To: Product design
Subject: Kick-off, tabletop companion robot with a screen face

A consumer brand wants a desk robot for people who use its voice assistant at home and in small offices. It is a penguin-like character whose face is a screen. It hears its wake word, turns toward the speaker, shows its mood with animated eyes and answers aloud. We make it under contract, 20,000 a year.

What it must do:
- From straight ahead, turn to face anyone within 80° either side in under 2 s. No other movement is asked for.
- Show the brand's 480 × 272 pixel artwork at least 85 mm wide. The face should look like one dark surface until it lights up.
- Face a seated user squarely to within 10°. The user's eyes are 500 mm above the table and 600 mm away along it.
- Hear and be heard at 3 m. The recogniser uses sound up to 8 kHz.
- Let the user mute the microphones in hardware, whatever the software does, and show from the front that they are muted.

Limits:
- At most 185 mm wide, 180 mm deep and 250 mm high; at most 1.1 kg without adapter.
- Powered by the brand's 5 V, 3 A USB Type-C adapter, drawing 9 W at most. Plug overmoulds may measure 12.35 × 6.5 mm. The lead must stay still when the robot turns.
- Stable on a 10° slope, whichever way it faces.
- While turning, it may push a finger at its widest edge with no more than 5 N.
- People will turn it by hand, with up to 2 N·m while holding its foot, and pick it up by head, body or wing. Nothing may break.
- Indoor use up to 35 °C. Outside surfaces stay below 50 °C.
- Product safety to IEC 62368-1.

The brand wants no screws in sight from the front or sides. Processes and suppliers are open.

---

**What turns, and where**

Only one movement is asked for, so the first question is where to put it. If the head turns on a neck, the display lead (15 cores) and the microphone cable (7 cores) have to twist. If the whole figure turns on a low base, only three supply and mute cores and the speaker's pair cross the joint. I choose the base. The power socket sits in its back, so the lead stays still. The wings are fixed.

The round seam is 25 mm above the table. The hem is 160 mm across, the figure 165 mm over the wings and 227 mm high. The user's eyes are 344 mm above the face centre at 600 mm, an angle of 30°. I lean the face back 35°.

Travel is ±90° in software, with hard stops at ±95°. Cables can stand half a turn, so there is no slip ring. They rise through a 13 mm bore on the axis.

**The drive**

About 0.7 kg turns, at a radius of gyration near 55 mm: 0.7 × 0.055² = 0.002 kg·m². Reaching 60°/s in 0.2 s takes about 0.01 N·m, plus bearing drag and cable twist.

A small geared servo would do it, but a hand turning the robot would load its gear teeth. A stepper straight on the axis would put its shaft where the cables run. So a NEMA 17 stepper, 25 mm long, rides on the chassis beside the axis, shaft down. Its 18-tooth nylon pinion rolls round a fixed 72-tooth acetal gear, module 0.8, for 4:1. At 0.36 A the motor gives 0.13/√2 × 0.36/0.7 = 0.047 N·m. Less 0.007 of detent, through 4:1 at 95%, that is 0.15 N·m peak; I rate it at 0.1. At the 80 mm hem the peak is 1.9 N.

A hand slips the motor's poles at about 0.047 × 4 = 0.19 N·m. That puts 0.19/0.0288 = 7 N on the teeth. Over the 3 mm where both gears have full teeth, the pinion sees about 10 MPa. The controller then loses its heading until a slotted optical switch finds a vane in the base again. I accept that and leave out an encoder.

At the stop, 2 N·m on a lug at 70 mm radius is 29 N. With a 3.6 mm lever and a 3.1 × 6 mm root, the lug sees 5.5 MPa.

The bearing is a thin 40 × 52 × 7 mm ball bearing. Its bore leaves room for the cable bore with three screw bosses around it. Moulded seats vary, so crush ribs centre both rings, and a 2 mm O-ring squeezed by 0.4 mm presses each ring on its shoulder. That is about 100 N, so lifting the robot by its head, with at most 3 N of base hanging below, opens nothing.

**A face larger than its screen**

A penguin's face wants to be big: 130 × 170 mm, narrower toward the brow. A usual 5 inch panel, about 121 × 76 mm, puts its corners outside that oval: (60.5/65)² + (38/85)² = 1.07. A 4.3 inch panel, 105.5 × 67.2 mm, fits and shows 95 × 54 mm. One smoked polycarbonate lens covers all of the face but a narrow grey band at the brow, so the panel's edge disappears and the eyes are simply drawn. Foam round the picture stops stray light.

The lens could be held by tape alone, but the foam pushes on it all the time and tape gives. Six snap tabs take the push; the 0.5 mm tape keeps out dust and rattle. The tabs latch in the display carrier, whose edge is the grey rim of the face.

**Sound and mute**

Four microphones sit under the crown, about 200 mm from the speaker. Each hears through a 1 mm port, sealed by a silicone gasket. I estimate the port resonances at 8 to 9 kHz, only just above the recogniser's band.

A grille in the white body would show, and would bring the speaker nearer the microphones. The 50 × 30 mm, 3 W speaker goes in a sealed box in the front of the base instead. It fires down and out through 12 slots just outside the foot. The chamber under it probably resonates near 3.3 kHz, in the speech band, so the processor turns that band down before the amplifier; by how much is to be measured on the first samples.

The mute button needs 3 N. Pushed level on the front of the head, 200 mm up, that is 600 N·mm, while the weight resists tipping backward with about 1 × 9.81 × 52 = 510 N·mm. So it goes low on the back of the base. Each press flips a latch that cuts the microphones' supply and lights a red lamp behind the lens. Software can set the latch but not clear it. But the latch still starts cleared after a power cut, so the mute then depends on software to restore it. A reset chip on the main board must set the latch whenever its supply comes up or dips, so that only the button can ever open the microphones. It isn't in the model yet. The price would be one press after every power cut before the robot can hear; the brand has yet to be asked about that.

**Shells and inner pieces**

At 20,000 a year the rigid plastic pieces are injection moulded, the foam and rubber sheets die-cut, and the one metal sheet piece stamped. Outer shells are ABS with 2.8 mm walls. Chassis, hub and display carrier are PC-ABS.

Splitting the body into left and right halves would run a seam down its front. I keep it one piece. As it narrows at the waist, one core enters from below and one from above, and slides form the outside. That is a demanding mould: two cores, four slides and a lifter. The wings cover most of the slides' parting line. A grey head shell closes the back of the head with a 3 mm lap joint.

The chassis carries the motor, switch, antenna and main board. The processor and radio module gives off 0.8 W into a soft pad and an aluminium strip with about 3,300 mm² of surface, so 0.8/(10 × 0.0033) = 24 K above the air inside.

**Putting it together**

Button, port board and speaker box go into the base, then the cables, then the stack of hub, bearing and gear. The chassis comes down with its motor; pointed pinion teeth find the mesh. The main board follows, and all its plugs go in while it is open. The body drops over, and four screws go up through guide tubes in the base. The head shell is screwed on through the open face, then the carrier with the display, then the lens. The rubber foot ring covers the last screw holes.

Service runs backward. The lens tape has to be cut and the foot ring peeled off, and both replaced; the welded speaker box is changed whole.

**Check against the brief**

- Size: met, 165 × 160 × 227 mm within 185 × 180 × 250.
- Mass: not shown yet. The 1,000 g is a budget against a limit of 1,100; the pieces' masses have to be added up before release.
- Turning: met, ±90°; 80° takes about 1.5 s of the 2 allowed.
- Picture and view: met, 95 mm wide (at least 85) and 5° off square (at most 10°). How well the smoked lens hides the unlit panel is to be tested.
- Hearing and speaking at 3 m: to be tested, with both resonances above as the risks.
- Mute: in hardware, with a lamp in front, but missed after a power cut until the reset chip is added.
- Power: met on estimate. Motor 1.8 W, amplifier 3.5, module about 1.2 with its regulator, backlight about 0.8: 7.3 W of 9, behind a 2 A fuse.
- Plug and lead: met; the recess is 13.6 × 7.6 mm for overmoulds of 12.35 × 6.5, in the base, which stands still.
- Slope: met on estimate. With the centre of mass 71 mm up and 8 mm behind the axis, the 120 mm foot holds to about 36°, against 10° asked. A steady push of only about 2 N at the brow still tips it backward, as there is no ballast. The brief names no push to be withstood, so I accept that, but the brand should know.
- Finger force: met, 1.9 N of 5.
- Turning by hand: the lug holds on paper, as 5.5 MPa, even tripled at its sharp root, is far below the 50 or so of PC-ABS; the stops in the base are to be tested.
- Lifting: to be tested, the wings above all.
- Surface temperature: to be tested. All 9 W through about 0.08 m² of skin gives 11 K, so 46 °C on average; hot spots are unknown.
- IEC 62368-1: to be tested.
- Hidden screws: met; all sit behind the lens, inside the shells or above the foot ring.

The 0.8 mm running gap has an overlapping lip but no rubber seal. It suits a dry desk; a spilt drink can get in.

design.py (build123d, millimetres) builds the pieces and their assembly, and ends with product, the parts list, where each made piece names the folder of its shop programs. Its other words: bodies: what moves as one, the first standing still; joins: how the copies of a body hold; joints: a tree, each at 0 in the pose drawn; stops: copies that meet at the end of a range; couples: gears, screws, belts and cables; cables: drawn only; order: each copy with the way it comes from, and how far; show: about six seconds of the product at work; yearly: how many are made in a year; spec: the ratings, loads, sizes and flows of such a product; drives: what moves each axis. Part 1 of 2:

FILE: design.py
"""Tabletop companion robot: a penguin-like voice terminal that swivels on its base."""
import math
from functools import cache

from build123d import *


def sin(degrees):
    return math.sin(math.radians(degrees))


def cos(degrees):
    return math.cos(math.radians(degrees))


def tan(degrees):
    return math.tan(math.radians(degrees))


def polar(radius, *angles):
    return [(radius * cos(a), radius * sin(a)) for a in angles]


def pair(x, *ys):
    return [(side * x, y) for y in ys for side in (-1, 1)]


# ---- Mouldings, and their thread-forming screws (ST2.9 and ST2.2)
WALL, RIB, DRAFT = 2.8, 1.3, 1
BOSS, PILOT, CLEAR, WELL = 6, 2.3, 3.4, 6.6
SMALL_BOSS, SMALL_PILOT, SMALL_CLEAR = 4.6, 1.75, 2.6
SCREW_L, SMALL_SCREW_L, WASHER_T = 9.5, 6.5, 0.5
BOARD_T = 1.6

# ---- Skin of body and head
HEM_R, HEM_Z, RUNNING_GAP = 80, 25, 0.8
LEAN, FACE_Y, FACE_Z = 35, -5, 156
RIM_A, RIM_B, EGG = 65, 85, 0.055  # the face is an egg, narrower toward the brow
FACE = Plane((0, FACE_Y, FACE_Z), (1, 0, 0), (0, -cos(LEAN), sin(LEAN)))
CHIN, BROW = (FACE.from_local_coords((0, v)) for v in (-RIM_B, RIM_B))
SKIN = [  # hoops that fan from the hem to the face: front y, z; back y, z; half width
    (-HEM_R, HEM_Z, HEM_R, HEM_Z, HEM_R),
    (-77, 34, 77, 34, 77),
    (-72, 43, 72, 43, 72),
    (-65.5, 53, 65.5, 54, 65),
    (-59, 63, 59, 67, 58),
    (-54, 71, 56, 82, 53.5),
    (-51.5, 76.5, 58, 101, 54),
    (-51, 79.5, 65, 125, 57.5),
    (-51.2, 81.5, 73, 152, 60.7),
    (-51.7, 83, 75, 179, 62.8),
    (-52.4, 84.3, 68, 200.5, 64.1),
    (-53.1, 85.4, 56.5, 215, 64.7),
    (CHIN.Y, CHIN.Z, BROW.Y, BROW.Z, RIM_A),
]
WAIST = Plane.XY.rotated((3, 0, 0)).moved(Pos(0, 0, 82))  # the narrowest hoop
WIDEST_Y = 1
EYE_V = -2
SEAM = Plane(FACE.from_local_coords((0, EYE_V)), (1, 0, 0), FACE.y_dir)  # body to head shell
LAP, LAP_PLAY = 3, 0.1
NAPE_SCREWS, NAPE_DEPTH = pair(8, 6), 67.5  # they tie head shell and body at the back of the seam, placed in the plane FACE
NAPE_W, NAPE_T, NAPE_TOP = 26, 2.4, 10.5  # the body's bracket for them
THROAT_Y, THROAT_R, THROAT_TOP = 3.8, 49, 91
CABLE_JAWS, MIC_CABLE_D = [(22, 18, 61), (22, 38, 54)], 2.6  # in the head shell: x, y, and depth of their tips behind the face

# ---- Fins: x runs to the back, y up the flank, z outward
FIN_RISE = 25
FIN = Plane((60, WIDEST_Y, 62), (0, 1, 0), (cos(FIN_RISE), 0, sin(FIN_RISE)))
FIN_EDGE = [(-2, -33), (-6, -21), (-11.5, -8), (-16.5, 4), (-18.5, 13), (-16.5, 24), (-12, 35), (-6, 44), (4, 50),
            (15, 44), (24, 33), (30, 19), (31, 5), (28, -11), (22, -23), (13, -33)]
FIN_ROWS = [  # y; the crown from x, z to x, z; fall of the bevel in front of it
    (-40, 7, 10.5, 11, 10.5, 5),
    (-30, 4, 9.5, 15, 9.5, 5.5),
    (-20, 1, 8, 20, 8.2, 6.5),
    (-10, -2.5, 6.2, 24, 7.2, 7.5),
    (0, -6.5, 5, 26, 6.7, 8.5),
    (10, -9, 5.2, 26.5, 7, 9.5),
    (20, -8.5, 8.4, 25, 9.5, 9),
    (30, -5.5, 14.2, 21, 14.4, 7),
    (40, -2, 20.6, 15, 20.6, 4.5),
    (50, 1.5, 27.2, 9, 27.2, 3),
    (60, 4, 34, 6, 34, 2.5),
]
FIN_BEVEL, FIN_BACK_FALL = 15, 10
FIN_WALL, FIN_DRAFT, FIN_GAP = 1.6, 2, 0.05
FIN_SCREW_Y, FIN_SEAT_Z, FIN_PEGS, PEG_D = 8, -2.6, (-18, 14), 3.4

# ---- Face, in the plane FACE
RIM_T, TAPE_T, TAPE_W = 2, 0.5, 3
LENS_H, BAND, BAND_ANGLE = 10, 4, 62  # the band of rim that shows over the brow dies out at the temples
ROLL_SIDE, ROLL_BROW, ROLL_CHIN = 9, 7, 21
LENS_Z = RIM_T + TAPE_T
# The lens is one unbroken pane. The display draws the eyes: two rings 25 across and 46 apart, at EYE_V.
TABS = [*pair(57.9, 0), *pair(41, 41, -47)]  # outer faces of the six snap tabs that locate and hold the lens
TAB_W, TAB_T, TAB_ROOT, TAB_BAR, TAB_WINDOW, NIB, TAB_PLAY = 8, 1.3, 7.6, 2.4, 4.4, 0.6, 0.1
TAB_ROOM = 0.2  # each window passes its nib by this much, so that all six tabs latch with the lens down on its tape
DISPLAY_W, DISPLAY_H, DISPLAY_T, DISPLAY_PLAY = 105.5, 67.2, 3, 0.3  # 4.3 inch panel
ACTIVE_W, ACTIVE_H, ACTIVE_V, TAIL_W = 95, 54, 2.5, 20.5  # its active area lies off centre, away from the driver's ledge and the 40-way tail
DISPLAY_Z = 4.6
GASKET_Z = DISPLAY_Z + DISPLAY_T
LENS_ROOM, GASKET_T = LENS_Z + LENS_H - WALL - GASKET_Z, 3  # the foam is squeezed by 30%
GASKET_W, GASKET_MARGIN = 3, 0.5  # it lies on the bezel, clear of the active area
CLIP_X, CLIP_W, CLIP_T, CLIP_WINDOW, BARB, BARB_Z = 17, 6, 0.8, 2.5, 0.5, GASKET_Z + 0.15
CHIN_SCREWS, CHIN_SEAT_Z = pair(26, -36), 104  # two upright screws, placed in the body's axes
BROW_SCREWS, BROW_WELL = pair(36, 51), 28
LIP_H, LIP_PLAY = 2.5, 0.3
NOTCH_V, NOTCH_W, NOTCH_DEPTH = 4, 4.6, 0.6  # in the back of the rim, for the vestige of the head shell's gate

# ---- Display board, on the front of the carrier under the chin of the lens
FACE_BOARD_V, FACE_BOARD_W, FACE_BOARD_H, FACE_BOARD_SCREWS = -54, 38, 24, pair(15, -1)
TAIL_SOCKET_Y, LEAD_SOCKET_Y, LIGHT_SENSOR_AT = 7.5, -8.4, (15.8, -7.5)
TAIL_SLOT_V, LEAD_SLOT_V, DISPLAY_WAYS = -38, -72, 15

# ---- Microphones under the crown: z points into the head
MIC_V, MIC_BEHIND, MIC_DEPTH = 72.5, 17, 12
MIC = Plane(FACE.from_local_coords((0, MIC_V, -MIC_BEHIND)), (1, 0, 0), -FACE.y_dir)
MIC_BOARD_W, MIC_BOARD_H, MIC_BOARD_R, MIC_BOARD_T = 41, 24, 5, 1
MIC_PORTS, MIC_SCREWS, MIC_PORT_D, MIC_PORT_L = pair(15, -7, 7), pair(8, 0), 1, 2.5
MIC_GAP, MIC_GASKET_T, BRACKET_T = 1.55, 2, 1.1  # the gasket is squeezed by 22%
MIC_GASKET_HOLE = 2  # a small room behind each port keeps its resonance above the speech band

# ---- Base
FOOT_D, FOOT_W, FOOT_T = 120, 10, 2
BASE_R, BASE_HEEL_R, BASE_ROUND = 78.8, 71, 16
BASE_TOP, FLOOR_Z = HEM_Z - RUNNING_GAP, FOOT_T + WALL
BASE_SLOPE = (BASE_R - BASE_HEEL_R) / (BASE_TOP - 1.2 - FOOT_T)
BASE_LIP_R, BASE_LIP_TOP, HEM_REBATE_TOP = 77, HEM_Z + 2, HEM_Z + 3.2
SLOT_R, SLOT_L, SLOT_W, SLOT_PITCH = 63.5, 6.3, 3.2, 4.4
SLOT_ROWS = [(270, 12), (0, 9), (180, 9)]  # the speaker's grille in front and a vent on each side: middle angle, count
BODY_SCREW_R, BODY_SCREW_ANGLES = 56, (45, 135, 215, 325)
BODY_SCREWS = polar(BODY_SCREW_R, *BODY_SCREW_ANGLES)
ACCESS_D, GUIDE_TOP, GUIDE_WALL = 7.4, 21.5, 1.5  # tubes that lead these screws and their driver up through the base

# ---- Port board, at the back of the base
PORT_Y, PORT_Z = 56.5, 10.4
PORT_W, PORT_H, PORT_TONGUE = 48, 16.6, 13.4
PORT_SCREWS = pair(11, 0)
USB_W, USB_H, USB_L, USB_Y = 8.94, 3.26, 6.8, 11.2  # USB Type-C receptacle
USB_Z = PORT_Z + BOARD_T + USB_H / 2
USB_WALL_Y, USB_WALL_T, BUTTON_WALL_Y, PANEL_T = 70.2, 1, 67, 1.5
BUTTON_X, BUTTON_W, BUTTON_H, BUTTON_FLANGE, BUTTON_TRAVEL = 18, 8, 5, 1, 0.3
BUTTON_SUNK, BUTTON_FLARE = 0.2, 28  # the cap lies just under the skin, in a recess that opens out for a fingertip
SWITCH_W, SWITCH_L, SWITCH_H, PLUNGER_L = 4.2, 2.8, 1.42, 0.8
BUTTON_PAD_T, BUTTON_PAD_GAP = 1.5, 1
PUSHER_L, PUSHER_H, PUSHER_RISE = 0.8, 3.6, 0.6  # it carries the pad on the button's back, above the board, so the switch trips before the flange meets the board's edge
SWITCH_Y = BUTTON_WALL_Y - BUTTON_FLANGE - PUSHER_L - BUTTON_PAD_GAP - PLUNGER_L - SWITCH_L / 2 - PORT_Y
INLET_Y, HARNESS_D = -5.5, 2.4

# ---- Swivel
SWIVEL, STOP_ANGLE = 90, 95
BEARING_BORE, BEARING_D, BEARING_W, BEARING_Z = 40, 52, 7, 12.5  # thin-section ball bearing 6808-2Z
BEARING_TOP, INNER_LAND, OUTER_LAND = BEARING_Z + BEARING_W, 43.4, 49
CRUSH_D, CRUSH_H, CRUSH = 1.6, 0.5, 0.04  # ribs that centre the bearing's rings: across, proud of their wall, tight
CORD, CORD_ROOM = 2, 1.6  # an O-ring presses each ring on its shoulder: squeezed by 0.4, against a stack that strays by 0.3
MODULE, GEAR_TEETH, PINION_TEETH, TOOTH_W, BACKLASH, TOOTH_LEAD = 0.8, 72, 18, 5, 0.16, 0.8
GEAR_Z, GEAR_WEB, GEAR_PHASE = BEARING_TOP + CORD_ROOM, 2, 180 / GEAR_TEETH
SKIRT_R, SKIRT_WALL, SKIRT_H = 29.8, 2.9, 6.6  # the gear's skirt holds the bearing, and its shoulder keeps the pinion on its shaft
EAR_Z, HOUSING_WALL = GEAR_Z - SKIRT_H, 2
GEAR_SCREWS_R, GEAR_SCREW_ANGLES = 33.5, (45, 135, 225, 315)
HUB_SCREWS, CABLE_BORE, HUB_TOP, HUB_FLANGE = polar(12, 20, 160, 270), 13, 25, 2
HUB_KEY, KEY_DEPTH, KEY_LEAD = 3, 3.5, 1.1
DECK_R, DECK_Z = 72, 27.5
DECK_TOP, TOWER_TOP = DECK_Z + WALL, 50
SHAFT_Y = MODULE * (GEAR_TEETH + PINION_TEETH) / 2 + 0.2  # opened for the mouldings' scatter and the nylon's swelling
PINION_W = 5.8
MOTOR_W, MOTOR_D, MOTOR_H, MOTOR_HOLES, MOTOR_PILOT = 42.3, 54, 25, 31, 22  # NEMA 17
SHAFT_D, SHAFT_FLAT, SHAFT_L, FLAT_L = 5, 4.5, 10, 7
MOTOR_SCREWS, MOTOR_SCREW_L, MOTOR_SEAT_Z = pair(MOTOR_HOLES / 2, -MOTOR_HOLES / 2, MOTOR_HOLES / 2), 6, DECK_Z + 1.2
HOME_R, HOME_ANGLE, HOME_EARS, HOME_EAR_T = 55, 56.5, 19, 3.2
HOME = Rot(0, 0, HOME_ANGLE) * Pos(HOME_R, 0)
HOME_SCREWS = [polar(HOME_R + side * HOME_EARS / 2, HOME_ANGLE)[0] for side in (-1, 1)]
STOP_R, STOP_LUG, LUG_ANGLE, STOP_W, STOP_WALL, SWEPT_TOP = 68.5, 6, 100, 8, 1.5, DECK_Z - 1.2
KEY_Y = 68
FRAME_H, FRAME_FRONT, FRAME_BACK = 7, -18, 12
ANTENNA_W, ANTENNA_H, ANTENNA_T, ANTENNA_Y, ANTENNA_Z = 40, 10, 0.3, -55, 41

# ---- Speaker box, in the front of the base: its front follows the base's wall
BOX_Y, BOX_W, BOX_BACK, BOX_R, BOX_CORNER, BOX_H, BOX_WALL = -49.5, 68, 18.5, 69.3, 8, 14.8, 2
BOX_Z, SEAL_Z, SEAL_T, SEAL_W, CHAMBER_WALL = 9.6, 8.3, 2, 3, 2.2  # the seal is squeezed by 35%
GROMMETS, GROMMET_D, GROMMET_GROOVE, GROMMET_BORE, GROMMET_FLANGE = pair(40.5, 3), 9, 6.4, 4.8, 2.8
GROMMET_H, GROMMET_Z = BOX_WALL + 2 * GROMMET_FLANGE, BOX_Z - GROMMET_FLANGE
SPEAKER_L, SPEAKER_W, SPEAKER_H, SPEAKER_LAND, SPEAKER_RIM, SPEAKER_EAR_T, MAGNET_D = 50, 30, 11, 3, 5, 1.5, 20
SPEAKER_SCREWS, SPEAKER_GASKET_T, LINING_T, BOX_STEP = pair(25.5, -8.5, 8.5), 1.5, 1.5, 1.6
SPEAKER_Z, LEAD_Z, LEAD_W = BOX_WALL + 1, 7.2, 3  # the gasket is squeezed by a third
LEAD_AT, SPEAKER_LEAD_D = (-BOX_W / 2, 9), 1

# ---- Main board
MAIN_Z, MAIN_D, MAIN_W, MAIN_BORE = 57, 98, 80, 12
POST_X, POST_FRONT, POST_BACK = 34, -10, 24
MAIN_SCREWS, MAIN_TOP = pair(POST_X, POST_FRONT, POST_BACK), MAIN_Z + BOARD_T
MODULE_Y, MODULE_W, MODULE_L, MODULE_H, COAX_AT = 28, 18, 19.2, 3.2, (6, 7.1)  # ESP32-S3-WROOM-1U
PAD_T, SPREADER_T, SPREADER_Y, SPREADER_W, SPREADER_BEND = 2, 0.8, 21, 20, 0.8
SPREADER_L, SPREADER_SPAN, SPREADER_RISE = 76, 56, MODULE_H + 0.8 * PAD_T
XH, PH, GH = (2.5, 4.9, 5.75, 7, 9.8), (2, 3.9, 4.5, 6, 8), (1.25, 4.5, 4.25, 4.05, 7.3)  # JST: pitch, ends, depth, height, mated height
SOCKET_WALL = 0.8
SOCKETS = {"power": (0, -17, 0), "motor": (-31, 2.5, 90), "home": (31, 2.5, 90), "speaker": (-29, -22, 90), "microphone": (27, -25, 90), "display": (1, -35, 0)}
MIC_SOCKET = (0, -7.6, 180)

BOTTOM = (Align.CENTER, Align.CENTER, Align.MIN)
TOP = (Align.CENTER, Align.CENTER, Align.MAX)
UP, DOWN, FRONT, BACK = (0, 0, 1), (0, 0, -1), (0, -1, 0), (0, 1, 0)


# ---- Features that many pieces share
def posts(places, root, tip, d, draft=DRAFT / 2, mode=Mode.ADD, on=Plane.XY):
    """Round bosses (or cored holes) from z = root to z = tip, d across at the tip and drafted toward the root."""
    height, radii = abs(tip - root), (d / 2 + abs(tip - root) * tan(draft), d / 2)
    with Locations([on.location * Pos(x, y, min(root, tip)) for x, y in places]):
        if draft:
            Cone(*(radii if tip > root else radii[::-1]), height, align=BOTTOM, mode=mode)
        else:
            Cylinder(d / 2, height, align=BOTTOM, mode=mode)


def holes(places, start, end, d, on=Plane.XY):
    posts(places, start, end, d, 0, Mode.SUBTRACT, on)


def pilots(places, mouth, depth, d, on=Plane.XY):
    """Cored pilot holes with draft and a lead-in; a positive depth goes toward +z."""
    posts(places, mouth, mouth + depth, d - abs(depth) * tan(DRAFT / 2), DRAFT / 2, Mode.SUBTRACT, on)
    posts(places, mouth, mouth + math.copysign(0.5, depth), d, 35, Mode.SUBTRACT, on)


def block(at, length, width, height, draft=DRAFT / 2, mode=Mode.ADD):
    """A drafted rib, lug or pocket with its root at a location; a negative height hangs down."""
    extrude(at * Face.make_rect(length, width), height, taper=draft, mode=mode)


def ribs(points, root, height):
    """A chain of upright ribs through points."""
    for (x0, y0), (x1, y1) in zip(points, points[1:]):
        at = Pos((x0 + x1) / 2, (y0 + y1) / 2, root) * Rot(0, 0, math.degrees(math.atan2(y1 - y0, x1 - x0)))
        block(at, math.hypot(x1 - x0, y1 - y0) + 0.6, RIB + 0.2, height)


def lathe(*points, mode=Mode.ADD):
    """Revolves a profile of (radius, z) points about z."""
    revolve(Face(Wire.make_polygon([(r, 0, z) for r, z in points])), Axis.Z, mode=mode)


def crush_ribs(d, side, root, tip, lead=0.5, slope=35):
    """Six round ribs, straight but for their lead-in, outside (side 1) or inside (side -1) a ring of diameter d."""
    places, knee = polar(d / 2 + side * (CRUSH_D / 2 - CRUSH), *range(0, 360, 60)), tip - math.copysign(lead, tip - root)
    posts(places, root, knee, CRUSH_D, 0)
    posts(places, knee, tip, CRUSH_D - 2 * lead * tan(slope), slope)


def prism(points, width, on=Plane.YZ, mode=Mode.ADD):
    """A profile of points in a plane, extruded to both sides."""
    extrude(on * Face(Wire.make_polygon(points)), width / 2, both=True, mode=mode)


def egg(angle, share=1.0):
    """How much of an ellipse's width is left at this angle from the brow."""
    return 1 - share * EGG * cos(angle) * (1 + cos(angle)) / 2


def ring_face(points):
    return Face(Wire([Edge.make_spline(points, periodic=True, parameters=list(range(len(points) + 1)))]))


def oval(a, b, y=0.0, z=0.0, band=0.0):
    """The outline of the face, drawn in by band over the brow."""
    insets = [(angle, band * max(0, 1 - (angle / BAND_ANGLE) ** 4)) for angle in range(-180, 180, 10)]
    return ring_face([((less - a) * sin(angle) * egg(angle), y + (b - less) * cos(angle), z) for angle, less in insets])


def hoop(k, inset):
    """Row k of the skin, an ellipse that turns into the face's egg above the waist, drawn in so far that the wall to the outside is inset thick."""
    rows = [(Vector(0, r[0], r[1]), Vector(0, r[2], r[3]), r[4]) for r in SKIN]
    (front, back, half), before, after = rows[k], rows[max(k - 1, 0)], rows[min(k + 1, len(rows) - 1)]
    along = (back - front).normalized()
    up, runs = Vector(1, 0, 0).cross(along), [after[i] - before[i] for i in (0, 1)]
    front, back = (p + along * (way * inset / run.normalized().dot(up)) for p, way, run in zip((front, back), (1, -1), runs))
    half -= inset * math.hypot(1, (after[2] - before[2]) / ((runs[0] + runs[1]) / 2).dot(up))
    centre, across = (front + back) / 2, Vector(-half, 0, 0)
    share = max(0, 2 * k / (len(rows) - 1) - 1)
    return ring_face([centre + (back - centre) * cos(a) + across * (sin(a) * egg(a, share)) for a in range(0, 360, 15)])


@cache
def skin(inset=0.0):
    """Body and head as one solid."""
    with BuildPart() as form:
        loft([hoop(k, inset) for k in range(len(SKIN))])
    return form.part


def spur(teeth, backlash=BACKLASH, addendum=MODULE):
    """Outline of an involute spur gear, pressure angle 20 degrees, with a tooth on +x."""
    pitch = MODULE * teeth / 2
    base, root, tip = pitch * cos(20), pitch - 1.25 * MODULE, pitch + addendum

    def flank(r, turn, side):
        roll = math.acos(min(base / r, 1))
        half = (math.pi * MODULE / 2 - backlash / 2) / (2 * pitch) + tan(20) - math.radians(20) - math.tan(roll) + roll
        return polar(r, turn + side * math.degrees(half))[0]

    foot, step = max(base, root), 360 / teeth
    with BuildSketch() as outline:
        with BuildLine():
            for turn in (k * step for k in range(teeth)):
                for side in (-1, 1):
                    ThreePointArc(*(flank(r, turn, side) for r in (foot, pitch, tip)))
                    if foot > root:
                        Line(flank(root, turn, side), flank(foot, turn, side))
                Line(flank(tip, turn, -1), flank(tip, turn, 1))
                Line(flank(root, turn, 1), flank(root, turn + step, -1))
        make_face()
    return outline.sketch


# ---- Base
@cache
def bowl(inset=0.0):
    """The base as a solid of revolution, drawn in by inset."""
    heel = (BASE_HEEL_R + inset * (BASE_SLOPE - math.hypot(1, BASE_SLOPE)), FOOT_T + inset)
    knee = BASE_LIP_R - 1.6
    rim = [(BASE_R - 0.03, BASE_TOP - 1.2), (BASE_R, BASE_TOP), (BASE_LIP_R, BASE_TOP), (BASE_LIP_R - 0.5, BASE_LIP_TOP)]
    if inset:
        rim = [(knee, heel[1] + (knee - heel[0]) / BASE_SLOPE), (knee + 0.1, BASE_LIP_TOP)]
    with BuildPart() as form:
        with BuildSketch(Plane.XZ) as profile:
            Polygon((0, heel[1]), heel, *rim, (0, BASE_LIP_TOP), align=None)
            fillet(profile.vertices().sort_by_distance((*heel, 0))[0], BASE_ROUND - inset)
        revolve(axis=Axis.Z)
    return form.part


def rear(y):
    """The plane across the back of the base at y, through the axis of socket and button."""
    return Plane((0, y, USB_Z), (1, 0, 0), (0, -1, 0))


PANELS = [  # x, wall, its thickness; recess and its flare; opening
    (0, USB_WALL_Y, USB_WALL_T, (13.6, 7.6, 1), DRAFT, (9.4, 3.9, 1.4)),  # for the largest USB Type-C overmould, 12.35 x 6.5
    (BUTTON_X, BUTTON_WALL_Y, PANEL_T, (BUTTON_W + 2, BUTTON_H + 1.6, 2), BUTTON_FLARE, (BUTTON_W + 0.4, BUTTON_H + 0.4, 1.4)),
]


def recess(x, y, size, flare, depth=10):
    """A recess in the back of the base that opens out from its floor at y."""
    width, height, radius = size
    with BuildPart() as form:
        for out in (0, depth):
            with BuildSketch(rear(y + out)):
                with Locations((x, 0)):
                    RectangleRounded(width + 2 * out * tan(flare), height + 2 * out * tan(flare), radius + out * tan(flare))
        loft(ruled=True)
    return form.part


def box_plan(inset=0.0):
    """The outline of the speaker box, and of its chamber in the base, drawn in by inset."""
    with BuildSketch() as plan:
        with Locations((0, -BOX_Y)):
            Circle(BOX_R - inset)
        with Locations((0, BOX_BACK - inset)):
            Rectangle(BOX_W - 2 * inset, BOX_R, align=(Align.CENTER, Align.MAX), mode=Mode.INTERSECT)
        fillet(plan.vertices(), BOX_CORNER - inset)
    return plan.sketch


@cache
def base_room():
    """The hollow of the base, less the two boxed stops, the walls behind the two recesses and the wall of the speaker's chamber"""
    height = SWEPT_TOP - FLOOR_Z
    with BuildPart() as stops:
        for side in (-1, 1):
            at = Rot(0, 0, LUG_ANGLE + side * STOP_ANGLE) * Pos(STOP_R + 5, side * (STOP_LUG + STOP_W) / 2, FLOOR_Z)
            block(at, 10.4, STOP_W + 0.4, height)
            block(at * Pos(STOP_WALL, 0, height), 10, STOP_W - 2 * STOP_WALL, -height, mode=Mode.SUBTRACT)
    with BuildPart() as chamber:
        for inset, draft, mode in ((0, -DRAFT, Mode.ADD), (CHAMBER_WALL, DRAFT, Mode.SUBTRACT)):
            extrude(Pos(0, BOX_Y, SEAL_Z) * box_plan(inset), SEAL_Z - FLOOR_Z, dir=DOWN, taper=draft, mode=mode)
    with BuildPart() as room:
        add(bowl(WALL))
        for x, y, _, (width, tall, _), flare, _ in PANELS:
            sections = []
            for out in (0, 10):
                half, top = (size / 2 + PANEL_T + out * tan(flare) for size in (width, tall))
                foot, lean = FLOOR_Z - USB_Z, (top + USB_Z - FLOOR_Z) * tan(DRAFT / 2)
                sections.append(Face(Wire.make_polygon([(x + side * (half + lean * (z < 0)), y + out + z * tan(DRAFT / 2), USB_Z + z)
                                                        for side, z in ((-1, foot), (1, foot), (1, top), (-1, top))])))
            loft(sections, ruled=True, mode=Mode.SUBTRACT)
        add([*stops.solids(), chamber.part], mode=Mode.SUBTRACT)
    return room.part


def make_base():
    grommets = [(x, BOX_Y + y) for x, y in GROMMETS]
    with BuildPart() as base:
        add(bowl())
        add(base_room(), mode=Mode.SUBTRACT)
        # bearing housing with a lead-in, seat ribs, crush ribs, and slots for the harness and the speaker's pair
        seat, top = BEARING_D / 2 + CRUSH_H, EAR_Z - 0.4
        lathe((seat - 0.1, FLOOR_Z), (seat + HOUSING_WALL, FLOOR_Z), (seat + HOUSING_WALL - 0.1, top), (seat + 0.5, top), (seat + 0.05, top - 0.5))
        for angle in range(0, 360, 60):
            block(Rot(0, 0, angle) * Pos(OUTER_LAND / 2 + 1.25, 0, FLOOR_Z), 2.6, RIB + 0.5, BEARING_Z - FLOOR_Z)
        crush_ribs(BEARING_D, 1, BEARING_Z, top - 0.2)
        for angle in (90, 200):
            block(Rot(0, 0, angle) * Pos(seat, 0, top), 8, 6, FLOOR_Z - top, mode=Mode.SUBTRACT)
        # bosses for the gear, tied to the housing, and for the port board; seats and pins for the speaker box's grommets
        for angle in GEAR_SCREW_ANGLES:
            block(Rot(0, 0, angle) * Pos(seat + 3.1, 0, FLOOR_Z), 4, RIB + 0.2, top - 1 - FLOOR_Z)
        posts(grommets, FLOOR_Z - 0.5, GROMMET_Z, GROMMET_D - 1)
        for places, tip, outside, pilot in ((polar(GEAR_SCREWS_R, *GEAR_SCREW_ANGLES), EAR_Z, BOSS, PILOT), ([(x, PORT_Y + y) for x, y in PORT_SCREWS], PORT_Z, SMALL_BOSS, SMALL_PILOT),
                                            (grommets, GROMMET_Z + GROMMET_H, GROMMET_BORE - 0.2, SMALL_PILOT)):
            posts(places, FLOOR_Z, tip, outside)
            pilots(places, tip, FLOOR_Z - 0.6 - tip, pilot)
        # ribbed vane for the home switch, jaws that keep the cables' twist off plug and speaker, and a bead that centres the foot ring
        block(HOME * Pos(0, 0, FLOOR_Z), RIB + 0.4, 5, SWEPT_TOP - FLOOR_Z)
        block(HOME * Pos(0, 0, FLOOR_Z), 5, RIB + 0.2, GUIDE_TOP - 2 - FLOOR_Z)
        for angle, grip in ((90, HARNESS_D), (200, 2 * SPEAKER_LEAD_D + 0.2)):
            for side in (-1, 1):
                block(Rot(0, 0, angle) * Pos(17, side * (grip - 0.1 + RIB) / 2, FLOOR_Z), 8, RIB, 3.2)
        bead = FOOT_D / 2 - FOOT_W - 0.2
        lathe((bead, FOOT_T), (bead - 1.4, FOOT_T), (bead - 1.2, FOOT_T - 0.6), (bead - 0.2, FOOT_T - 0.6))
        # grille and vents in the undercut, and guide tubes for the body's screws
        with BuildSketch():
            for middle, count in SLOT_ROWS:
                with PolarLocations(SLOT_R, count, middle - SLOT_PITCH * (count - 1) / 2, SLOT_PITCH * count):
                    RectangleRounded(SLOT_L, SLOT_W, 0.8)
        extrude(amount=SEAL_Z, mode=Mode.SUBTRACT)
        posts(BODY_SCREWS, FLOOR_Z - 0.5, GUIDE_TOP, ACCESS_D + 2 * GUIDE_WALL)
        posts(BODY_SCREWS, FOOT_T, GUIDE_TOP, ACCESS_D - 0.2, mode=Mode.SUBTRACT)
        # recesses and openings for the USB Type-C plug and the mute button
        for x, y, thickness, size, flare, opening in PANELS:
            add(recess(x, y + thickness, size, flare), mode=Mode.SUBTRACT)
            with BuildSketch(rear(y + thickness)):
                with Locations((x, 0)):
                    RectangleRounded(*opening)
            extrude(amount=thickness + 0.5, mode=Mode.SUBTRACT)
    return base.part


def make_foot_ring():
    with BuildPart() as foot:
        with BuildSketch():
            Circle(FOOT_D / 2)
            Circle(FOOT_D / 2 - FOOT_W, mode=Mode.SUBTRACT)
        extrude(amount=FOOT_T)
    return foot.part


def make_port_board():
    with BuildPart() as board:
        with BuildSketch() as outline:
            Rectangle(PORT_W, PORT_H)
            with Locations((0, PORT_H / 2 - PUSHER_L)):  # the edge is set back in front of the switch
                Rectangle(PORT_W, PORT_H, align=(Align.MIN, Align.MIN), mode=Mode.SUBTRACT)
            fillet(outline.vertices().filter_by(lambda v: abs(v.X) > USB_W), 2)
            Rectangle(USB_W + 4, PORT_TONGUE, align=(Align.CENTER, Align.MIN))
            fillet(outline.vertices().filter_by(lambda v: abs(v.X) < USB_W), 1)
        extrude(amount=BOARD_T)
        holes(PORT_SCREWS, 0, BOARD_T, SMALL_CLEAR)
    return board.part


def button_face():
    """The plane of the cap's face, in the button's axes: it follows the base's skin."""
    radius = BASE_HEEL_R + BASE_SLOPE * (USB_Z - FOOT_T)
    y = math.sqrt(radius ** 2 - BUTTON_X ** 2)
    return Plane((0, 0, y - BUTTON_WALL_Y), z_dir=(BUTTON_X / radius, BASE_SLOPE, y / radius)).offset(-BUTTON_SUNK)


def make_mute_button():
    with BuildPart() as hollows:  # the web between them pushes the switch
        for x, _ in pair(1.8, 0):
            block(Pos(x, 0, -BUTTON_FLANGE - PUSHER_L), 2.2, BUTTON_H - 2.4, 10)
        split(bisect_by=button_face().offset(-1.3), keep=Keep.BOTTOM)
    with BuildPart() as button:
        with BuildSketch():
            RectangleRounded(BUTTON_W, BUTTON_H, 1.3)
        extrude(amount=10, taper=DRAFT)
        split(bisect_by=button_face(), keep=Keep.BOTTOM)
        fillet(button.faces().sort_by(Axis.Z)[-1].edges(), 0.5)
        with BuildSketch():
            RectangleRounded(BUTTON_W + 1.6, BUTTON_H + 1.4, 2)
        extrude(amount=-BUTTON_FLANGE)
        block(Pos(0, -PUSHER_RISE, -BUTTON_FLANGE), BUTTON_W, PUSHER_H, -PUSHER_L, DRAFT)
        add(hollows.solids(), mode=Mode.SUBTRACT)
    return button.part


def make_button_pad():
    """Foam between button and switch: it takes up their tolerance, and is too soft to work the switch by itself"""
    with BuildPart() as pad:
        with BuildSketch():
            RectangleRounded(BUTTON_W - 1, PUSHER_H, 0.8)
        extrude(amount=BUTTON_PAD_T)
    return pad.part


# ---- Swivel
def make_swivel_hub():
    journal, top, boss = BEARING_BORE / 2 - CRUSH_H, HUB_TOP - BEARING_Z, DECK_Z - BEARING_Z
    floor, foot, flange = -CORD_ROOM, -CORD_ROOM - HUB_FLANGE, BEARING_BORE / 2 + CORD + 0.6
    with BuildPart() as hub:
        lathe((CABLE_BORE / 2, floor - 0.5), (CABLE_BORE / 2 + 1, foot), (flange + 0.1, foot), (flange, floor), (journal, floor),
              (journal - 0.13, top - 0.5), (journal - 0.5, top), (journal - 1.9, top), (journal - 2.1, floor), (CABLE_BORE / 2, floor))
        crush_ribs(BEARING_BORE, -1, floor, top - 0.5, top - BEARING_W + 0.5, DRAFT)
        posts(HUB_SCREWS, floor, boss, BOSS)
        pilots(HUB_SCREWS, boss, -SCREW_L, PILOT)
        posts(HUB_SCREWS, foot, boss - SCREW_L, PILOT + 0.5, mode=Mode.SUBTRACT)
        # the slot for the chassis's key, with a funnel: the two find each other from 7 degrees off
        half = HUB_KEY / 2 + 0.15
        slot = [(half + KEY_LEAD, top), (half + 0.03, top - KEY_LEAD), (half, top - KEY_DEPTH)]
        prism([*slot, *((-x, z) for x, z in slot[::-1])], 4, Plane.XZ.offset(journal - 1), Mode.SUBTRACT)
    return hub.part


def make_swivel_gear():
    root, tip, inside = MODULE * (GEAR_TEETH / 2 - 1.25), MODULE * (GEAR_TEETH / 2 + 1), SKIRT_R - SKIRT_WALL
    ears = [angle - GEAR_PHASE for angle in GEAR_SCREW_ANGLES]
    with BuildPart() as gear:
        extrude(spur(GEAR_TEETH), TOOTH_W)
        lathe((tip - 1.4, TOOTH_W), (tip + 0.35, TOOTH_W), (tip + 0.35, TOOTH_W - 1.25 * TOOTH_LEAD), mode=Mode.SUBTRACT)  # the teeth's lead-in
        posts([(0, 0)], TOOTH_W, GEAR_WEB, 2 * (root - GEAR_WEB), DRAFT, Mode.SUBTRACT)
        # the skirt round the bearing and its O-ring, and four ears
        with BuildSketch(Plane.XY.offset(-SKIRT_H)):
            with Locations([Rot(0, 0, angle) * Pos(GEAR_SCREWS_R - 2, 0) for angle in ears]):
                SlotCenterToCenter(4, BOSS + 2)
            Circle(SKIRT_R - 1, mode=Mode.SUBTRACT)
        extrude(amount=GEAR_WEB)
        lathe((inside, 0), (SKIRT_R, 0), (SKIRT_R + 0.1, -SKIRT_H), (inside + 0.1, -SKIRT_H))
        crush_ribs(BEARING_D, 1, 0, -SKIRT_H)
        holes([(0, 0)], 0, GEAR_WEB, BEARING_D - 2 * CORD - 1)
        holes(polar(GEAR_SCREWS_R, *ears), -SKIRT_H, GEAR_WEB - SKIRT_H, CLEAR)
    return gear.part


def shaft_end(less=0.0):
    """The motor shaft's section at its flat."""
    with BuildSketch() as section:
        Circle((SHAFT_D - less) / 2)
        with Locations((SHAFT_FLAT - (SHAFT_D + less) / 2, 0)):
            Rectangle(SHAFT_D, SHAFT_D, align=(Align.MIN, Align.CENTER), mode=Mode.SUBTRACT)
    return section.sketch


def make_pinion():
    """Its teeth are pointed at the lower end: they turn the free motor until they slip into mesh."""
    with BuildPart() as pinion:
        loft([spur(PINION_TEETH, 1.5, MODULE / 4), Pos(0, 0, TOOTH_LEAD) * spur(PINION_TEETH)], ruled=True)
        extrude(Pos(0, 0, TOOTH_LEAD) * spur(PINION_TEETH), PINION_W - TOOTH_LEAD)
        lathe((3.8, 0), (5.1, 0), (5.05, PINION_W - 2.2), (3.85, PINION_W - 2.2), mode=Mode.SUBTRACT)
        extrude(shaft_end(0.08), PINION_W, mode=Mode.SUBTRACT)
        chamfer(pinion.faces().sort_by(Axis.Z)[-1].inner_wires()[0].edges(), 0.3)
    return pinion.part


def make_chassis():
    collar, motor_screws = BEARING_BORE / 2, [(x, SHAFT_Y + y) for x, y in MOTOR_SCREWS]
    with BuildPart() as chassis:
        # deck with a turned-up edge, and the collar that stands on the bearing's inner ring, with a pointed key
        lathe((CABLE_BORE / 2, DECK_Z), (DECK_R, DECK_Z), (DECK_R - 0.1, DECK_TOP + 2.5), (DECK_R - 1.7, DECK_TOP + 2.5), (DECK_R - 1.8, DECK_TOP),
              (CABLE_BORE / 2 + 1, DECK_TOP), (CABLE_BORE / 2, DECK_TOP - 1))
        lathe((collar + 0.5, BEARING_TOP), (INNER_LAND / 2, BEARING_TOP), (INNER_LAND / 2 + 0.2, DECK_Z), (collar + 0.02, DECK_Z), (collar + 0.1, BEARING_TOP + 0.4))
        point = HUB_TOP - KEY_DEPTH + 0.4
        key = [(HUB_KEY / 2 + 0.04, DECK_Z), (HUB_KEY / 2, point + KEY_LEAD), (HUB_KEY / 2 - KEY_LEAD, point)]
        prism([*key, *((-x, z) for x, z in key[::-1])], 2.6, Plane.XZ.offset(collar - 0.6))
        holes(HUB_SCREWS, DECK_Z, DECK_TOP, CLEAR)
        # a frame of ribs from the collar to posts and towers keeps the running gap open
        for side in (-1, 1):
            ribs([(side * x, y) for x, y in (BODY_SCREWS[0], (POST_X, POST_BACK), (POST_X, POST_FRONT), BODY_SCREWS[3])], DECK_TOP, FRAME_H)
        ribs(pair(POST_X - 0.3, FRAME_BACK), DECK_TOP, FRAME_H)
        ribs(pair(POST_X + 4.2, FRAME_FRONT), DECK_TOP, FRAME_H)
        # the antenna's blade, and its two ribs
        block(Pos(0, ANTENNA_Y + 0.9, DECK_TOP), ANTENNA_W + 2, 1.8, ANTENNA_Z + ANTENNA_H / 2 + 0.5 - DECK_TOP)
        for x, _ in pair(ANTENNA_W / 2 - 4, 0):
            ribs([(x, ANTENNA_Y + 1), (x, FRAME_FRONT - 0.3)], DECK_TOP, FRAME_H - 1)
        # towers that meet the body's bosses, each with a socket; the notch for the body's key
        posts(BODY_SCREWS, DECK_TOP, TOWER_TOP + 1.2, ACCESS_D + 3.4, DRAFT)
        posts(BODY_SCREWS, DECK_Z, TOWER_TOP - WALL, ACCESS_D, DRAFT, Mode.SUBTRACT)
        posts(BODY_SCREWS, TOWER_TOP + 1.2, TOWER_TOP, BOSS + 0.4, 35, Mode.SUBTRACT)
        holes(BODY_SCREWS, TOWER_TOP - WALL, TOWER_TOP, CLEAR)
        block(Pos(0, KEY_Y + 4.5, DECK_TOP + 3), RIB + 1.2, 10, -6, mode=Mode.SUBTRACT)
        # hollow posts for the main board
        posts(MAIN_SCREWS, DECK_TOP, MAIN_Z, BOSS + 0.2, DRAFT * 1.5)
        posts(MAIN_SCREWS, DECK_Z, MAIN_Z - 8, 3.4, DRAFT * 1.5, Mode.SUBTRACT)
        pilots(MAIN_SCREWS, MAIN_Z, -8, PILOT)
        # seats of motor and home switch; the motor's screws are sunk to pass over the gear
        holes([(0, SHAFT_Y)], DECK_Z, DECK_TOP, MOTOR_PILOT + 0.1)
        posts([(0, SHAFT_Y)], DECK_TOP, DECK_TOP - 0.5, MOTOR_PILOT + 0.1, 45, Mode.SUBTRACT)
        holes(motor_screws, DECK_Z, DECK_TOP, CLEAR)
        holes(motor_screws, DECK_Z, MOTOR_SEAT_Z, 6.4)
        posts(HOME_SCREWS, DECK_Z, DECK_TOP + HOME_EAR_T - SCREW_L - 0.3, BOSS - 0.4)
        pilots(HOME_SCREWS, DECK_TOP, HOME_EAR_T - SCREW_L - 0.3, PILOT)
        block(HOME * Pos(0, 0, DECK_Z), 12.8, 6.8, WALL, 0, Mode.SUBTRACT)
        # stop lug
        block(Rot(0, 0, LUG_ANGLE) * Pos((STOP_R + DECK_R - 0.4) / 2, 0, DECK_Z), DECK_R - 0.4 - STOP_R, STOP_LUG, -6)
    return chassis.part


# ---- Speaker box
def speaker_oval(inset=0.0):
    with BuildSketch() as outline:
        SlotOverall(SPEAKER_L - 2 * inset, SPEAKER_W - 2 * inset)
    return outline.sketch


def make_speaker_baffle():
    with BuildPart() as baffle:
        with BuildSketch():
            add(box_plan())
            with Locations((0, GROMMETS[0][1])):
                SlotCenterToCenter(2 * abs(GROMMETS[0][0]), GROMMET_D + 2)
            add(speaker_oval(SPEAKER_LAND), mode=Mode.SUBTRACT)
        extrude(amount=BOX_WALL)
        # the step that locates the cover, with the speaker's seat in it
        with BuildSketch(Plane.XY.offset(BOX_WALL)):
            add(box_plan(BOX_WALL + 0.1))
            add(speaker_oval(-0.25), mode=Mode.SUBTRACT)
        extrude(amount=BOX_STEP)
        block(Pos(*LEAD_AT, BOX_WALL) * Pos(BOX_WALL / 2 + 0.2, 0), BOX_WALL - 0.2, LEAD_W + 0.4, LEAD_Z - 0.9, 3)  # fills the cover's notch up to the leads
        ear = SPEAKER_Z + SPEAKER_RIM - SPEAKER_EAR_T
        posts(SPEAKER_SCREWS, BOX_WALL + BOX_STEP, ear, SMALL_BOSS - 0.1)
        pilots(SPEAKER_SCREWS, ear, 0.9 - ear, SMALL_PILOT)
        holes(GROMMETS, 0, BOX_WALL, GROMMET_GROOVE)
    return baffle.part


@cache
def box_form(inset=0.0):
    with BuildPart() as form:
        extrude(box_plan(inset), BOX_H - inset, dir=UP, taper=2 * DRAFT)
        fillet(form.edges().group_by(Axis.Z)[-1], 3.2 - inset)
    return form.part


def lead_notch():
    """The leads leave the box here; the dab of glue that seals them is left off"""
    with BuildPart() as notch:
        block(Pos(*LEAD_AT), 6, LEAD_W + 0.6, LEAD_Z + 0.9, 3)
    return notch.part


def make_speaker_cover():
    with BuildPart() as cover:
        add(box_form())
        add(box_form(BOX_WALL), mode=Mode.SUBTRACT)
        add(lead_notch(), mode=Mode.SUBTRACT)
    return cover.part


def make_speaker_gasket():
    with BuildPart() as gasket:
        with BuildSketch():
            add(speaker_oval())
            add(speaker_oval(SPEAKER_LAND + 0.1), mode=Mode.SUBTRACT)
        extrude(amount=SPEAKER_GASKET_T)
    return gasket.part


def make_speaker_lining():
    with BuildPart() as lining:
        with BuildSketch():
            add(box_plan(BOX_WALL + 2))
            Circle(MAGNET_D / 2 + 1, mode=Mode.SUBTRACT)
        extrude(amount=LINING_T)
    return lining.part


def make_chamber_seal():
    """It shuts the speaker's front off from the inside of the robot: the sound has only the grille to leave by."""
    with BuildPart() as seal:
        with BuildSketch():
            add(box_plan(0.3))
            add(box_plan(0.4 + SEAL_W), mode=Mode.SUBTRACT)
        extrude(amount=SEAL_T)
    return seal.part


# ---- Main board
def make_main_board():
    with BuildPart() as board:
        with BuildSketch():
            Circle(MAIN_D / 2)
            Rectangle(MAIN_W, MAIN_D + 2, mode=Mode.INTERSECT)
        extrude(amount=BOARD_T)
        holes([(0, 0)], 0, BOARD_T, MAIN_BORE)
        holes(MAIN_SCREWS, 0, BOARD_T, CLEAR)
    return board.part


def make_heat_spreader():
    rise, t = SPREADER_RISE, SPREADER_T
    with BuildPart() as spreader:
        with BuildSketch(Plane.XZ) as section:
            Polygon((0, rise), (SPREADER_SPAN / 2, rise), (SPREADER_SPAN / 2, 0), (SPREADER_L / 2, 0), (SPREADER_L / 2, t),
                    (SPREADER_SPAN / 2 + t, t), (SPREADER_SPAN / 2 + t, rise + t), (0, rise + t), align=None)
            for corners, radius in (([(0, rise), (t, t)], SPREADER_BEND), ([(0, 0), (t, rise + t)], SPREADER_BEND + t)):
                fillet([section.vertices().sort_by_distance((SPREADER_SPAN / 2 + x, z, 0))[0] for x, z in corners], radius)
            mirror(about=Plane.YZ)
        extrude(amount=SPREADER_W / 2, both=True)
        fillet(spreader.edges().filter_by(Axis.Z).filter_by(lambda e: abs(e.center().X) > POST_X), 2)
        holes(pair(POST_X, POST_BACK - SPREADER_Y), 0, t, CLEAR)
    return spreader.part


def make_thermal_pad():
    with BuildPart() as pad:
        with BuildSketch():
            RectangleRounded(15, 11, 1)
        extrude(amount=PAD_T)
    return pad.part


# ---- Body and head shell
FIN_PLANES = [FIN, Plane((-FIN.origin.X, FIN.origin.Y, FIN.origin.Z), (0, -1, 0), (-FIN.z_dir.X, 0, FIN.z_dir.Z))]
FIN_HOLES = [(FIN_SCREW_Y, -1.6, SMALL_CLEAR), (FIN_PEGS[0], 0.8, PEG_D + 0.2), (FIN_PEGS[1], -1.3, PEG_D + 0.2)]  # y, z of mid-wall, width


def fin_slots(length):
    """Level slots for the right fin's screw and pegs, tall enough to pass them at their slant."""
    with BuildPart() as slots:
        for y, z, width in FIN_HOLES:
            with BuildSketch(Plane(FIN.from_local_coords((0, y, z)) - Vector(4, 0, 0), (0, 0, 1), (1, 0, 0))):
                SlotOverall(width + WALL * sin(FIN_RISE), width)
            extrude(amount=length)
    return slots.part


ACROSS_FACE = Plane(FACE.origin, FACE.y_dir, (1, 0, 0))  # x runs up the face, y out of it


@cache
def nape_bracket(lug=False):
    """At the back of the seam: a shelf on two gussets, or the lug that stands on it, with level slots for the screws"""
    top, front, wall = EYE_V + LAP, NAPE_T - NAPE_DEPTH, -NAPE_DEPTH - 16
    with BuildPart() as bracket:
        if lug:
            prism([(top - 1, front), (NAPE_TOP, front), (NAPE_TOP, 0.8 - NAPE_DEPTH), (NAPE_TOP - 1, -NAPE_DEPTH), (top - 1, -NAPE_DEPTH)], NAPE_W + 2, ACROSS_FACE)
            for x, v in NAPE_SCREWS:
                with BuildSketch(Plane(FACE.from_local_coords((x, v, front - NAPE_T / 2)), (0, 0, 1), (0, 1, 0))):
                    SlotOverall(CLEAR * cos(LEAN) + NAPE_T * sin(LEAN) + 0.2, CLEAR + 0.2)
                extrude(amount=5, both=True, mode=Mode.SUBTRACT)
        else:
            prism([(top - NAPE_T, front), (top + 2, front), (top + 2, wall), (top - NAPE_T, wall)], NAPE_W + 2, ACROSS_FACE)
            for x, _ in NAPE_SCREWS:
                prism([(top - 1, front - 1), (top - 1, wall), (top - 13, wall)], RIB + 0.3, ACROSS_FACE.offset(x))
        block(Plane.XZ.offset(-65).location * Pos(0, FACE_Z - 40), NAPE_W + 0.6, 60, 30, DRAFT, Mode.INTERSECT)
    return bracket.part


def throat(trued=True):
    """Under the nape bracket, just above the waist, the inside of the wall is trued to a cone that draws downward"""
    foot = WAIST.origin.Z
    with BuildPart() as patch:
        block(Pos(0, THROAT_Y + THROAT_R, foot), NAPE_W + 4, 20, THROAT_TOP - foot, 3)
        if trued:
            posts([(0, THROAT_Y)], foot, THROAT_TOP, 2 * THROAT_R, DRAFT, Mode.SUBTRACT)
    return patch.part


@cache
def body_room():
    """The hollow of the body, with the rebate for the base's lip and seats for the fins' screws, less its bosses, shelf and key"""
    with BuildPart() as bosses:
        posts(BODY_SCREWS, WAIST.origin.Z + 5, TOWER_TOP, BOSS)
        for x, y in BODY_SCREWS:
            pilots([(x, y)], TOWER_TOP, 16.5 if y > 0 else 13.5, PILOT)
        split(bisect_by=WAIST, keep=Keep.BOTTOM)
    foot, top = WAIST.origin.Z - 7, CHIN_SEAT_Z - RIM_T
    with BuildPart() as chin_posts:  # they stand on the waist, each tied to the throat by two webs
        for x, y in CHIN_SCREWS:
            for turn in (-30, 30):
                block(Pos(x, y, foot) * Rot(0, 0, math.degrees(math.atan2(y, x)) + turn) * Pos(8, 0), 16, RIB + 0.5, top - foot - 1)
        split(bisect_by=FACE.offset(-LIP_H - 1.5), keep=Keep.BOTTOM)
        posts(CHIN_SCREWS, foot, top, BOSS)
        posts(CHIN_SCREWS, foot, top - 10, PILOT + 0.5, mode=Mode.SUBTRACT)
        pilots(CHIN_SCREWS, top, -8.5, PILOT)
        split(bisect_by=WAIST, keep=Keep.TOP)
    with BuildPart() as room:
        add(skin(WALL))
        add([*bosses.solids(), *chin_posts.solids(), nape_bracket()], mode=Mode.SUBTRACT)
        add(throat(), mode=Mode.SUBTRACT)
        block(Pos(0, KEY_Y + 6, 55), RIB + 0.4, 12, HEM_REBATE_TOP - 55, mode=Mode.SUBTRACT)
        lathe((0, HEM_Z), (BASE_LIP_R + RUNNING_GAP, HEM_Z), (BASE_LIP_R + RUNNING_GAP - 0.5, HEM_REBATE_TOP), (0, HEM_REBATE_TOP))
        for plane in FIN_PLANES:
            block(plane.location * Pos(0, FIN_SCREW_Y - 2, FIN_SEAT_Z), 5.5, 24, -2, 0)
    return room.part


@cache
def body_form():
    """The skin up to the seam, with the lip that the head shell laps over."""
    with BuildPart() as lip:
        add(skin(WALL / 2 + LAP_PLAY / 2))
        split(bisect_by=SEAM, keep=Keep.TOP)
        split(bisect_by=SEAM.offset(LAP), keep=Keep.BOTTOM)
    with BuildPart() as form:
        add(skin())
        split(bisect_by=SEAM, keep=Keep.BOTTOM)
        add(lip.part)
    return form.part


def make_body_shell():
    with BuildPart() as shell:
        add(body_form())
        add(body_room(), mode=Mode.SUBTRACT)
        add([fin_slots(8), fin_slots(8).mirror(Plane.YZ)], mode=Mode.SUBTRACT)
        add(nape_bracket(lug=True))
    return shell.part

def make_head_shell():
    with BuildPart() as rebate:
        add(skin(WALL / 2 - LAP_PLAY / 2))
        split(bisect_by=SEAM.offset(LAP + 2 * LAP_PLAY), keep=Keep.BOTTOM)
    with BuildPart() as room:
        add(skin(WALL))
        posts(BROW_SCREWS, -50, -BROW_WELL, BOSS, mode=Mode.SUBTRACT, on=FACE)
        posts(NAPE_SCREWS, -NAPE_DEPTH - 12, -NAPE_DEPTH, BOSS, mode=Mode.SUBTRACT, on=FACE)
        for x, v, tip in CABLE_JAWS:
            for side in (-1, 1):
                block(FACE.location * Pos(x + side * (MIC_CABLE_D + RIB) / 2, v, -tip - 12), RIB + 0.2, 6, 12, mode=Mode.SUBTRACT)
        posts(MIC_PORTS, -MIC_DEPTH, -MIC_GAP, 5.5, DRAFT, Mode.SUBTRACT, MIC)
        posts(MIC_SCREWS, -MIC_DEPTH, 0, SMALL_BOSS, DRAFT, Mode.SUBTRACT, MIC)
    with BuildPart() as shell:
        add(skin())
        add(room.part, mode=Mode.SUBTRACT)
        add(rebate.part, mode=Mode.SUBTRACT)
        split(bisect_by=SEAM, keep=Keep.TOP)
        pilots(BROW_SCREWS, -BROW_WELL, -14, PILOT, FACE)
        pilots(NAPE_SCREWS, -NAPE_DEPTH, NAPE_T - SCREW_L - 0.6, PILOT, FACE)
        pilots(MIC_SCREWS, 0, -6, SMALL_PILOT, MIC)
        posts(MIC_PORTS, -MIC_DEPTH, -MIC_GAP - MIC_PORT_L, MIC_PORT_D + 0.6, 3, Mode.SUBTRACT, MIC)
        holes(MIC_PORTS, -MIC_GAP - MIC_PORT_L, 0, MIC_PORT_D, MIC)
    return shell.part


# ---- Fins
@cache
def fin_form(inset=0.0):
    """The right fin before the body is cut from it, drawn in by inset: a bevelled crown within a drafted outline."""
    sections, outlines = [], []
    for k, (y, x0, z0, x1, z1, fall) in enumerate(FIN_ROWS):
        before, after = FIN_ROWS[max(k - 1, 0)], FIN_ROWS[min(k + 1, len(FIN_ROWS) - 1)]
        drop = inset * math.hypot(1, (after[2] - before[2]) / (after[0] - before[0]))
        top = [(x0 - FIN_BEVEL, z0 - fall), (x0, z0), (x1, z1), (x1 + FIN_BEVEL, z1 - FIN_BACK_FALL)]
        sections.append(Face(Wire.make_polygon([*((x, y, z - drop) for x, z in top), (x1 + FIN_BEVEL, y, -20), (x0 - FIN_BEVEL, y, -20)])))
    for z in (-14, 34):
        shrink, points = inset + (z - 4) * tan(FIN_DRAFT), [Vector(x, y, z) for x, y in FIN_EDGE]
        ring = zip(points[-1:] + points[:-1], points, points[1:] + points[:1])
        points = [p + (b - a).normalized().cross(Vector(0, 0, 1)) * shrink for a, p, b in ring]
        edge = Edge.make_spline(points, parameters=list(range(len(points))))
        outlines.append(Face(Wire([edge, Edge.make_line(points[-1], points[0])])))
    with BuildPart() as form:
        loft(sections)
        loft(outlines, ruled=True, mode=Mode.INTERSECT)
    return form.part


@cache
def fin_root():
    """What is taken from the fin: the body's flank and the fin's hollow, less a screw boss and two pegs"""
    with BuildPart() as hollow:
        add(fin_form(FIN_WALL))
        posts([(0, FIN_SCREW_Y)], 10, -3, SMALL_BOSS, mode=Mode.SUBTRACT)
    with BuildPart() as root:
        add(FIN.to_local_coords(skin(-FIN_GAP)))
        add(hollow.part)
        for y, tip, floor in zip(FIN_PEGS, (-1.5, -3), (5.7, 4.8)):
            posts([(0, y)], 12, tip, PEG_D - 0.1, mode=Mode.SUBTRACT)
            posts([(0, y)], tip, floor, 1.3, 0)
        posts([(0, FIN_SCREW_Y)], -1, FIN_SEAT_Z + SMALL_SCREW_L + 0.5, SMALL_PILOT, 0)
    return root.part


def make_right_fin():
    with BuildPart() as fin:
        add(fin_form())
        add(fin_root(), mode=Mode.SUBTRACT)
    return fin.part


def make_left_fin():
    with BuildPart() as fin:
        add(mirror(make_right_fin(), Plane.YZ, mode=Mode.PRIVATE))
    return fin.part


# ---- Face
@cache
def lens_form(inset=0.0):
    """The lens as a solid: a flat face with a rolled edge that is fuller at the chin."""
    with BuildPart() as form:
        sections = []
        for angle in (3, 18, 33, 48, 62, 74, 84):
            roll, rise = (cos(3) - cos(angle)) / cos(3), (sin(angle) - sin(3)) / (sin(84) - sin(3))
            foot = inset * TAPE_W / WALL * (1 - roll)
            sections.append(oval(RIM_A - foot - ROLL_SIDE * roll, RIM_B - foot - (ROLL_CHIN + ROLL_BROW) / 2 * roll,
                                 (ROLL_CHIN - ROLL_BROW) / 2 * roll - EYE_V, (LENS_H - inset) * rise, BAND))
        loft(sections)
    return form.part


def tab_windows(length):
    """The windows in the lens's tabs, from inside each tab outward"""
    with BuildPart() as windows:
        for x, v in TABS:
            block(Pos(x + math.copysign(1, x) * (length / 2 - TAB_T - 0.5), v - EYE_V, -LENS_Z - TAB_ROOM), length, TAB_WINDOW, TAB_ROOM + RIM_T + 0.15, 0)
    return windows.part


def make_face_lens():
    tip = -LENS_Z - TAB_BAR
    section = [(0.12, TAB_ROOT), (0, tip + 0.8), (-0.6, tip), (0.04 - TAB_T, tip), (-TAB_T - 0.1, TAB_ROOT)]
    outline = [(TAB_W / 2 + 0.1, TAB_ROOT), (TAB_W / 2 - 0.03, tip + 0.8), (TAB_W / 2 - 0.8, tip)]
    with BuildPart() as tab:
        prism(section, TAB_W + 1, Plane.XZ)
        prism([*outline, *((-y, z) for y, z in outline[::-1])], 4, mode=Mode.INTERSECT)
    with BuildPart() as lens:
        add(lens_form())
        add(lens_form(WALL), mode=Mode.SUBTRACT)
        add([Pos(x, v - EYE_V) * Rot(0, 0, 180 * (x < 0)) * tab.part for x, v in TABS])
        add(tab_windows(TAB_T + 1).solids(), mode=Mode.SUBTRACT)
    return lens.part


def chin_step(x, y, inset=0.0):
    """A pocket in the carrier with a level floor and an upright back, or (with inset) its hollow"""
    corner = Vector(x, y + WELL / 2 + 0.5 + RIM_T - inset, CHIN_SEAT_Z - RIM_T + inset)
    with BuildPart() as step:
        block(Pos(x, FACE.to_local_coords(corner).Y, inset), WELL + 6 - 2 * inset, 50, -15, DRAFT)
        for way in (UP, FRONT):
            split(bisect_by=Plane(FACE.to_local_coords(corner), z_dir=Vector(way).rotate(Axis.X, LEAN - 90)), keep=Keep.TOP)
    return step.part
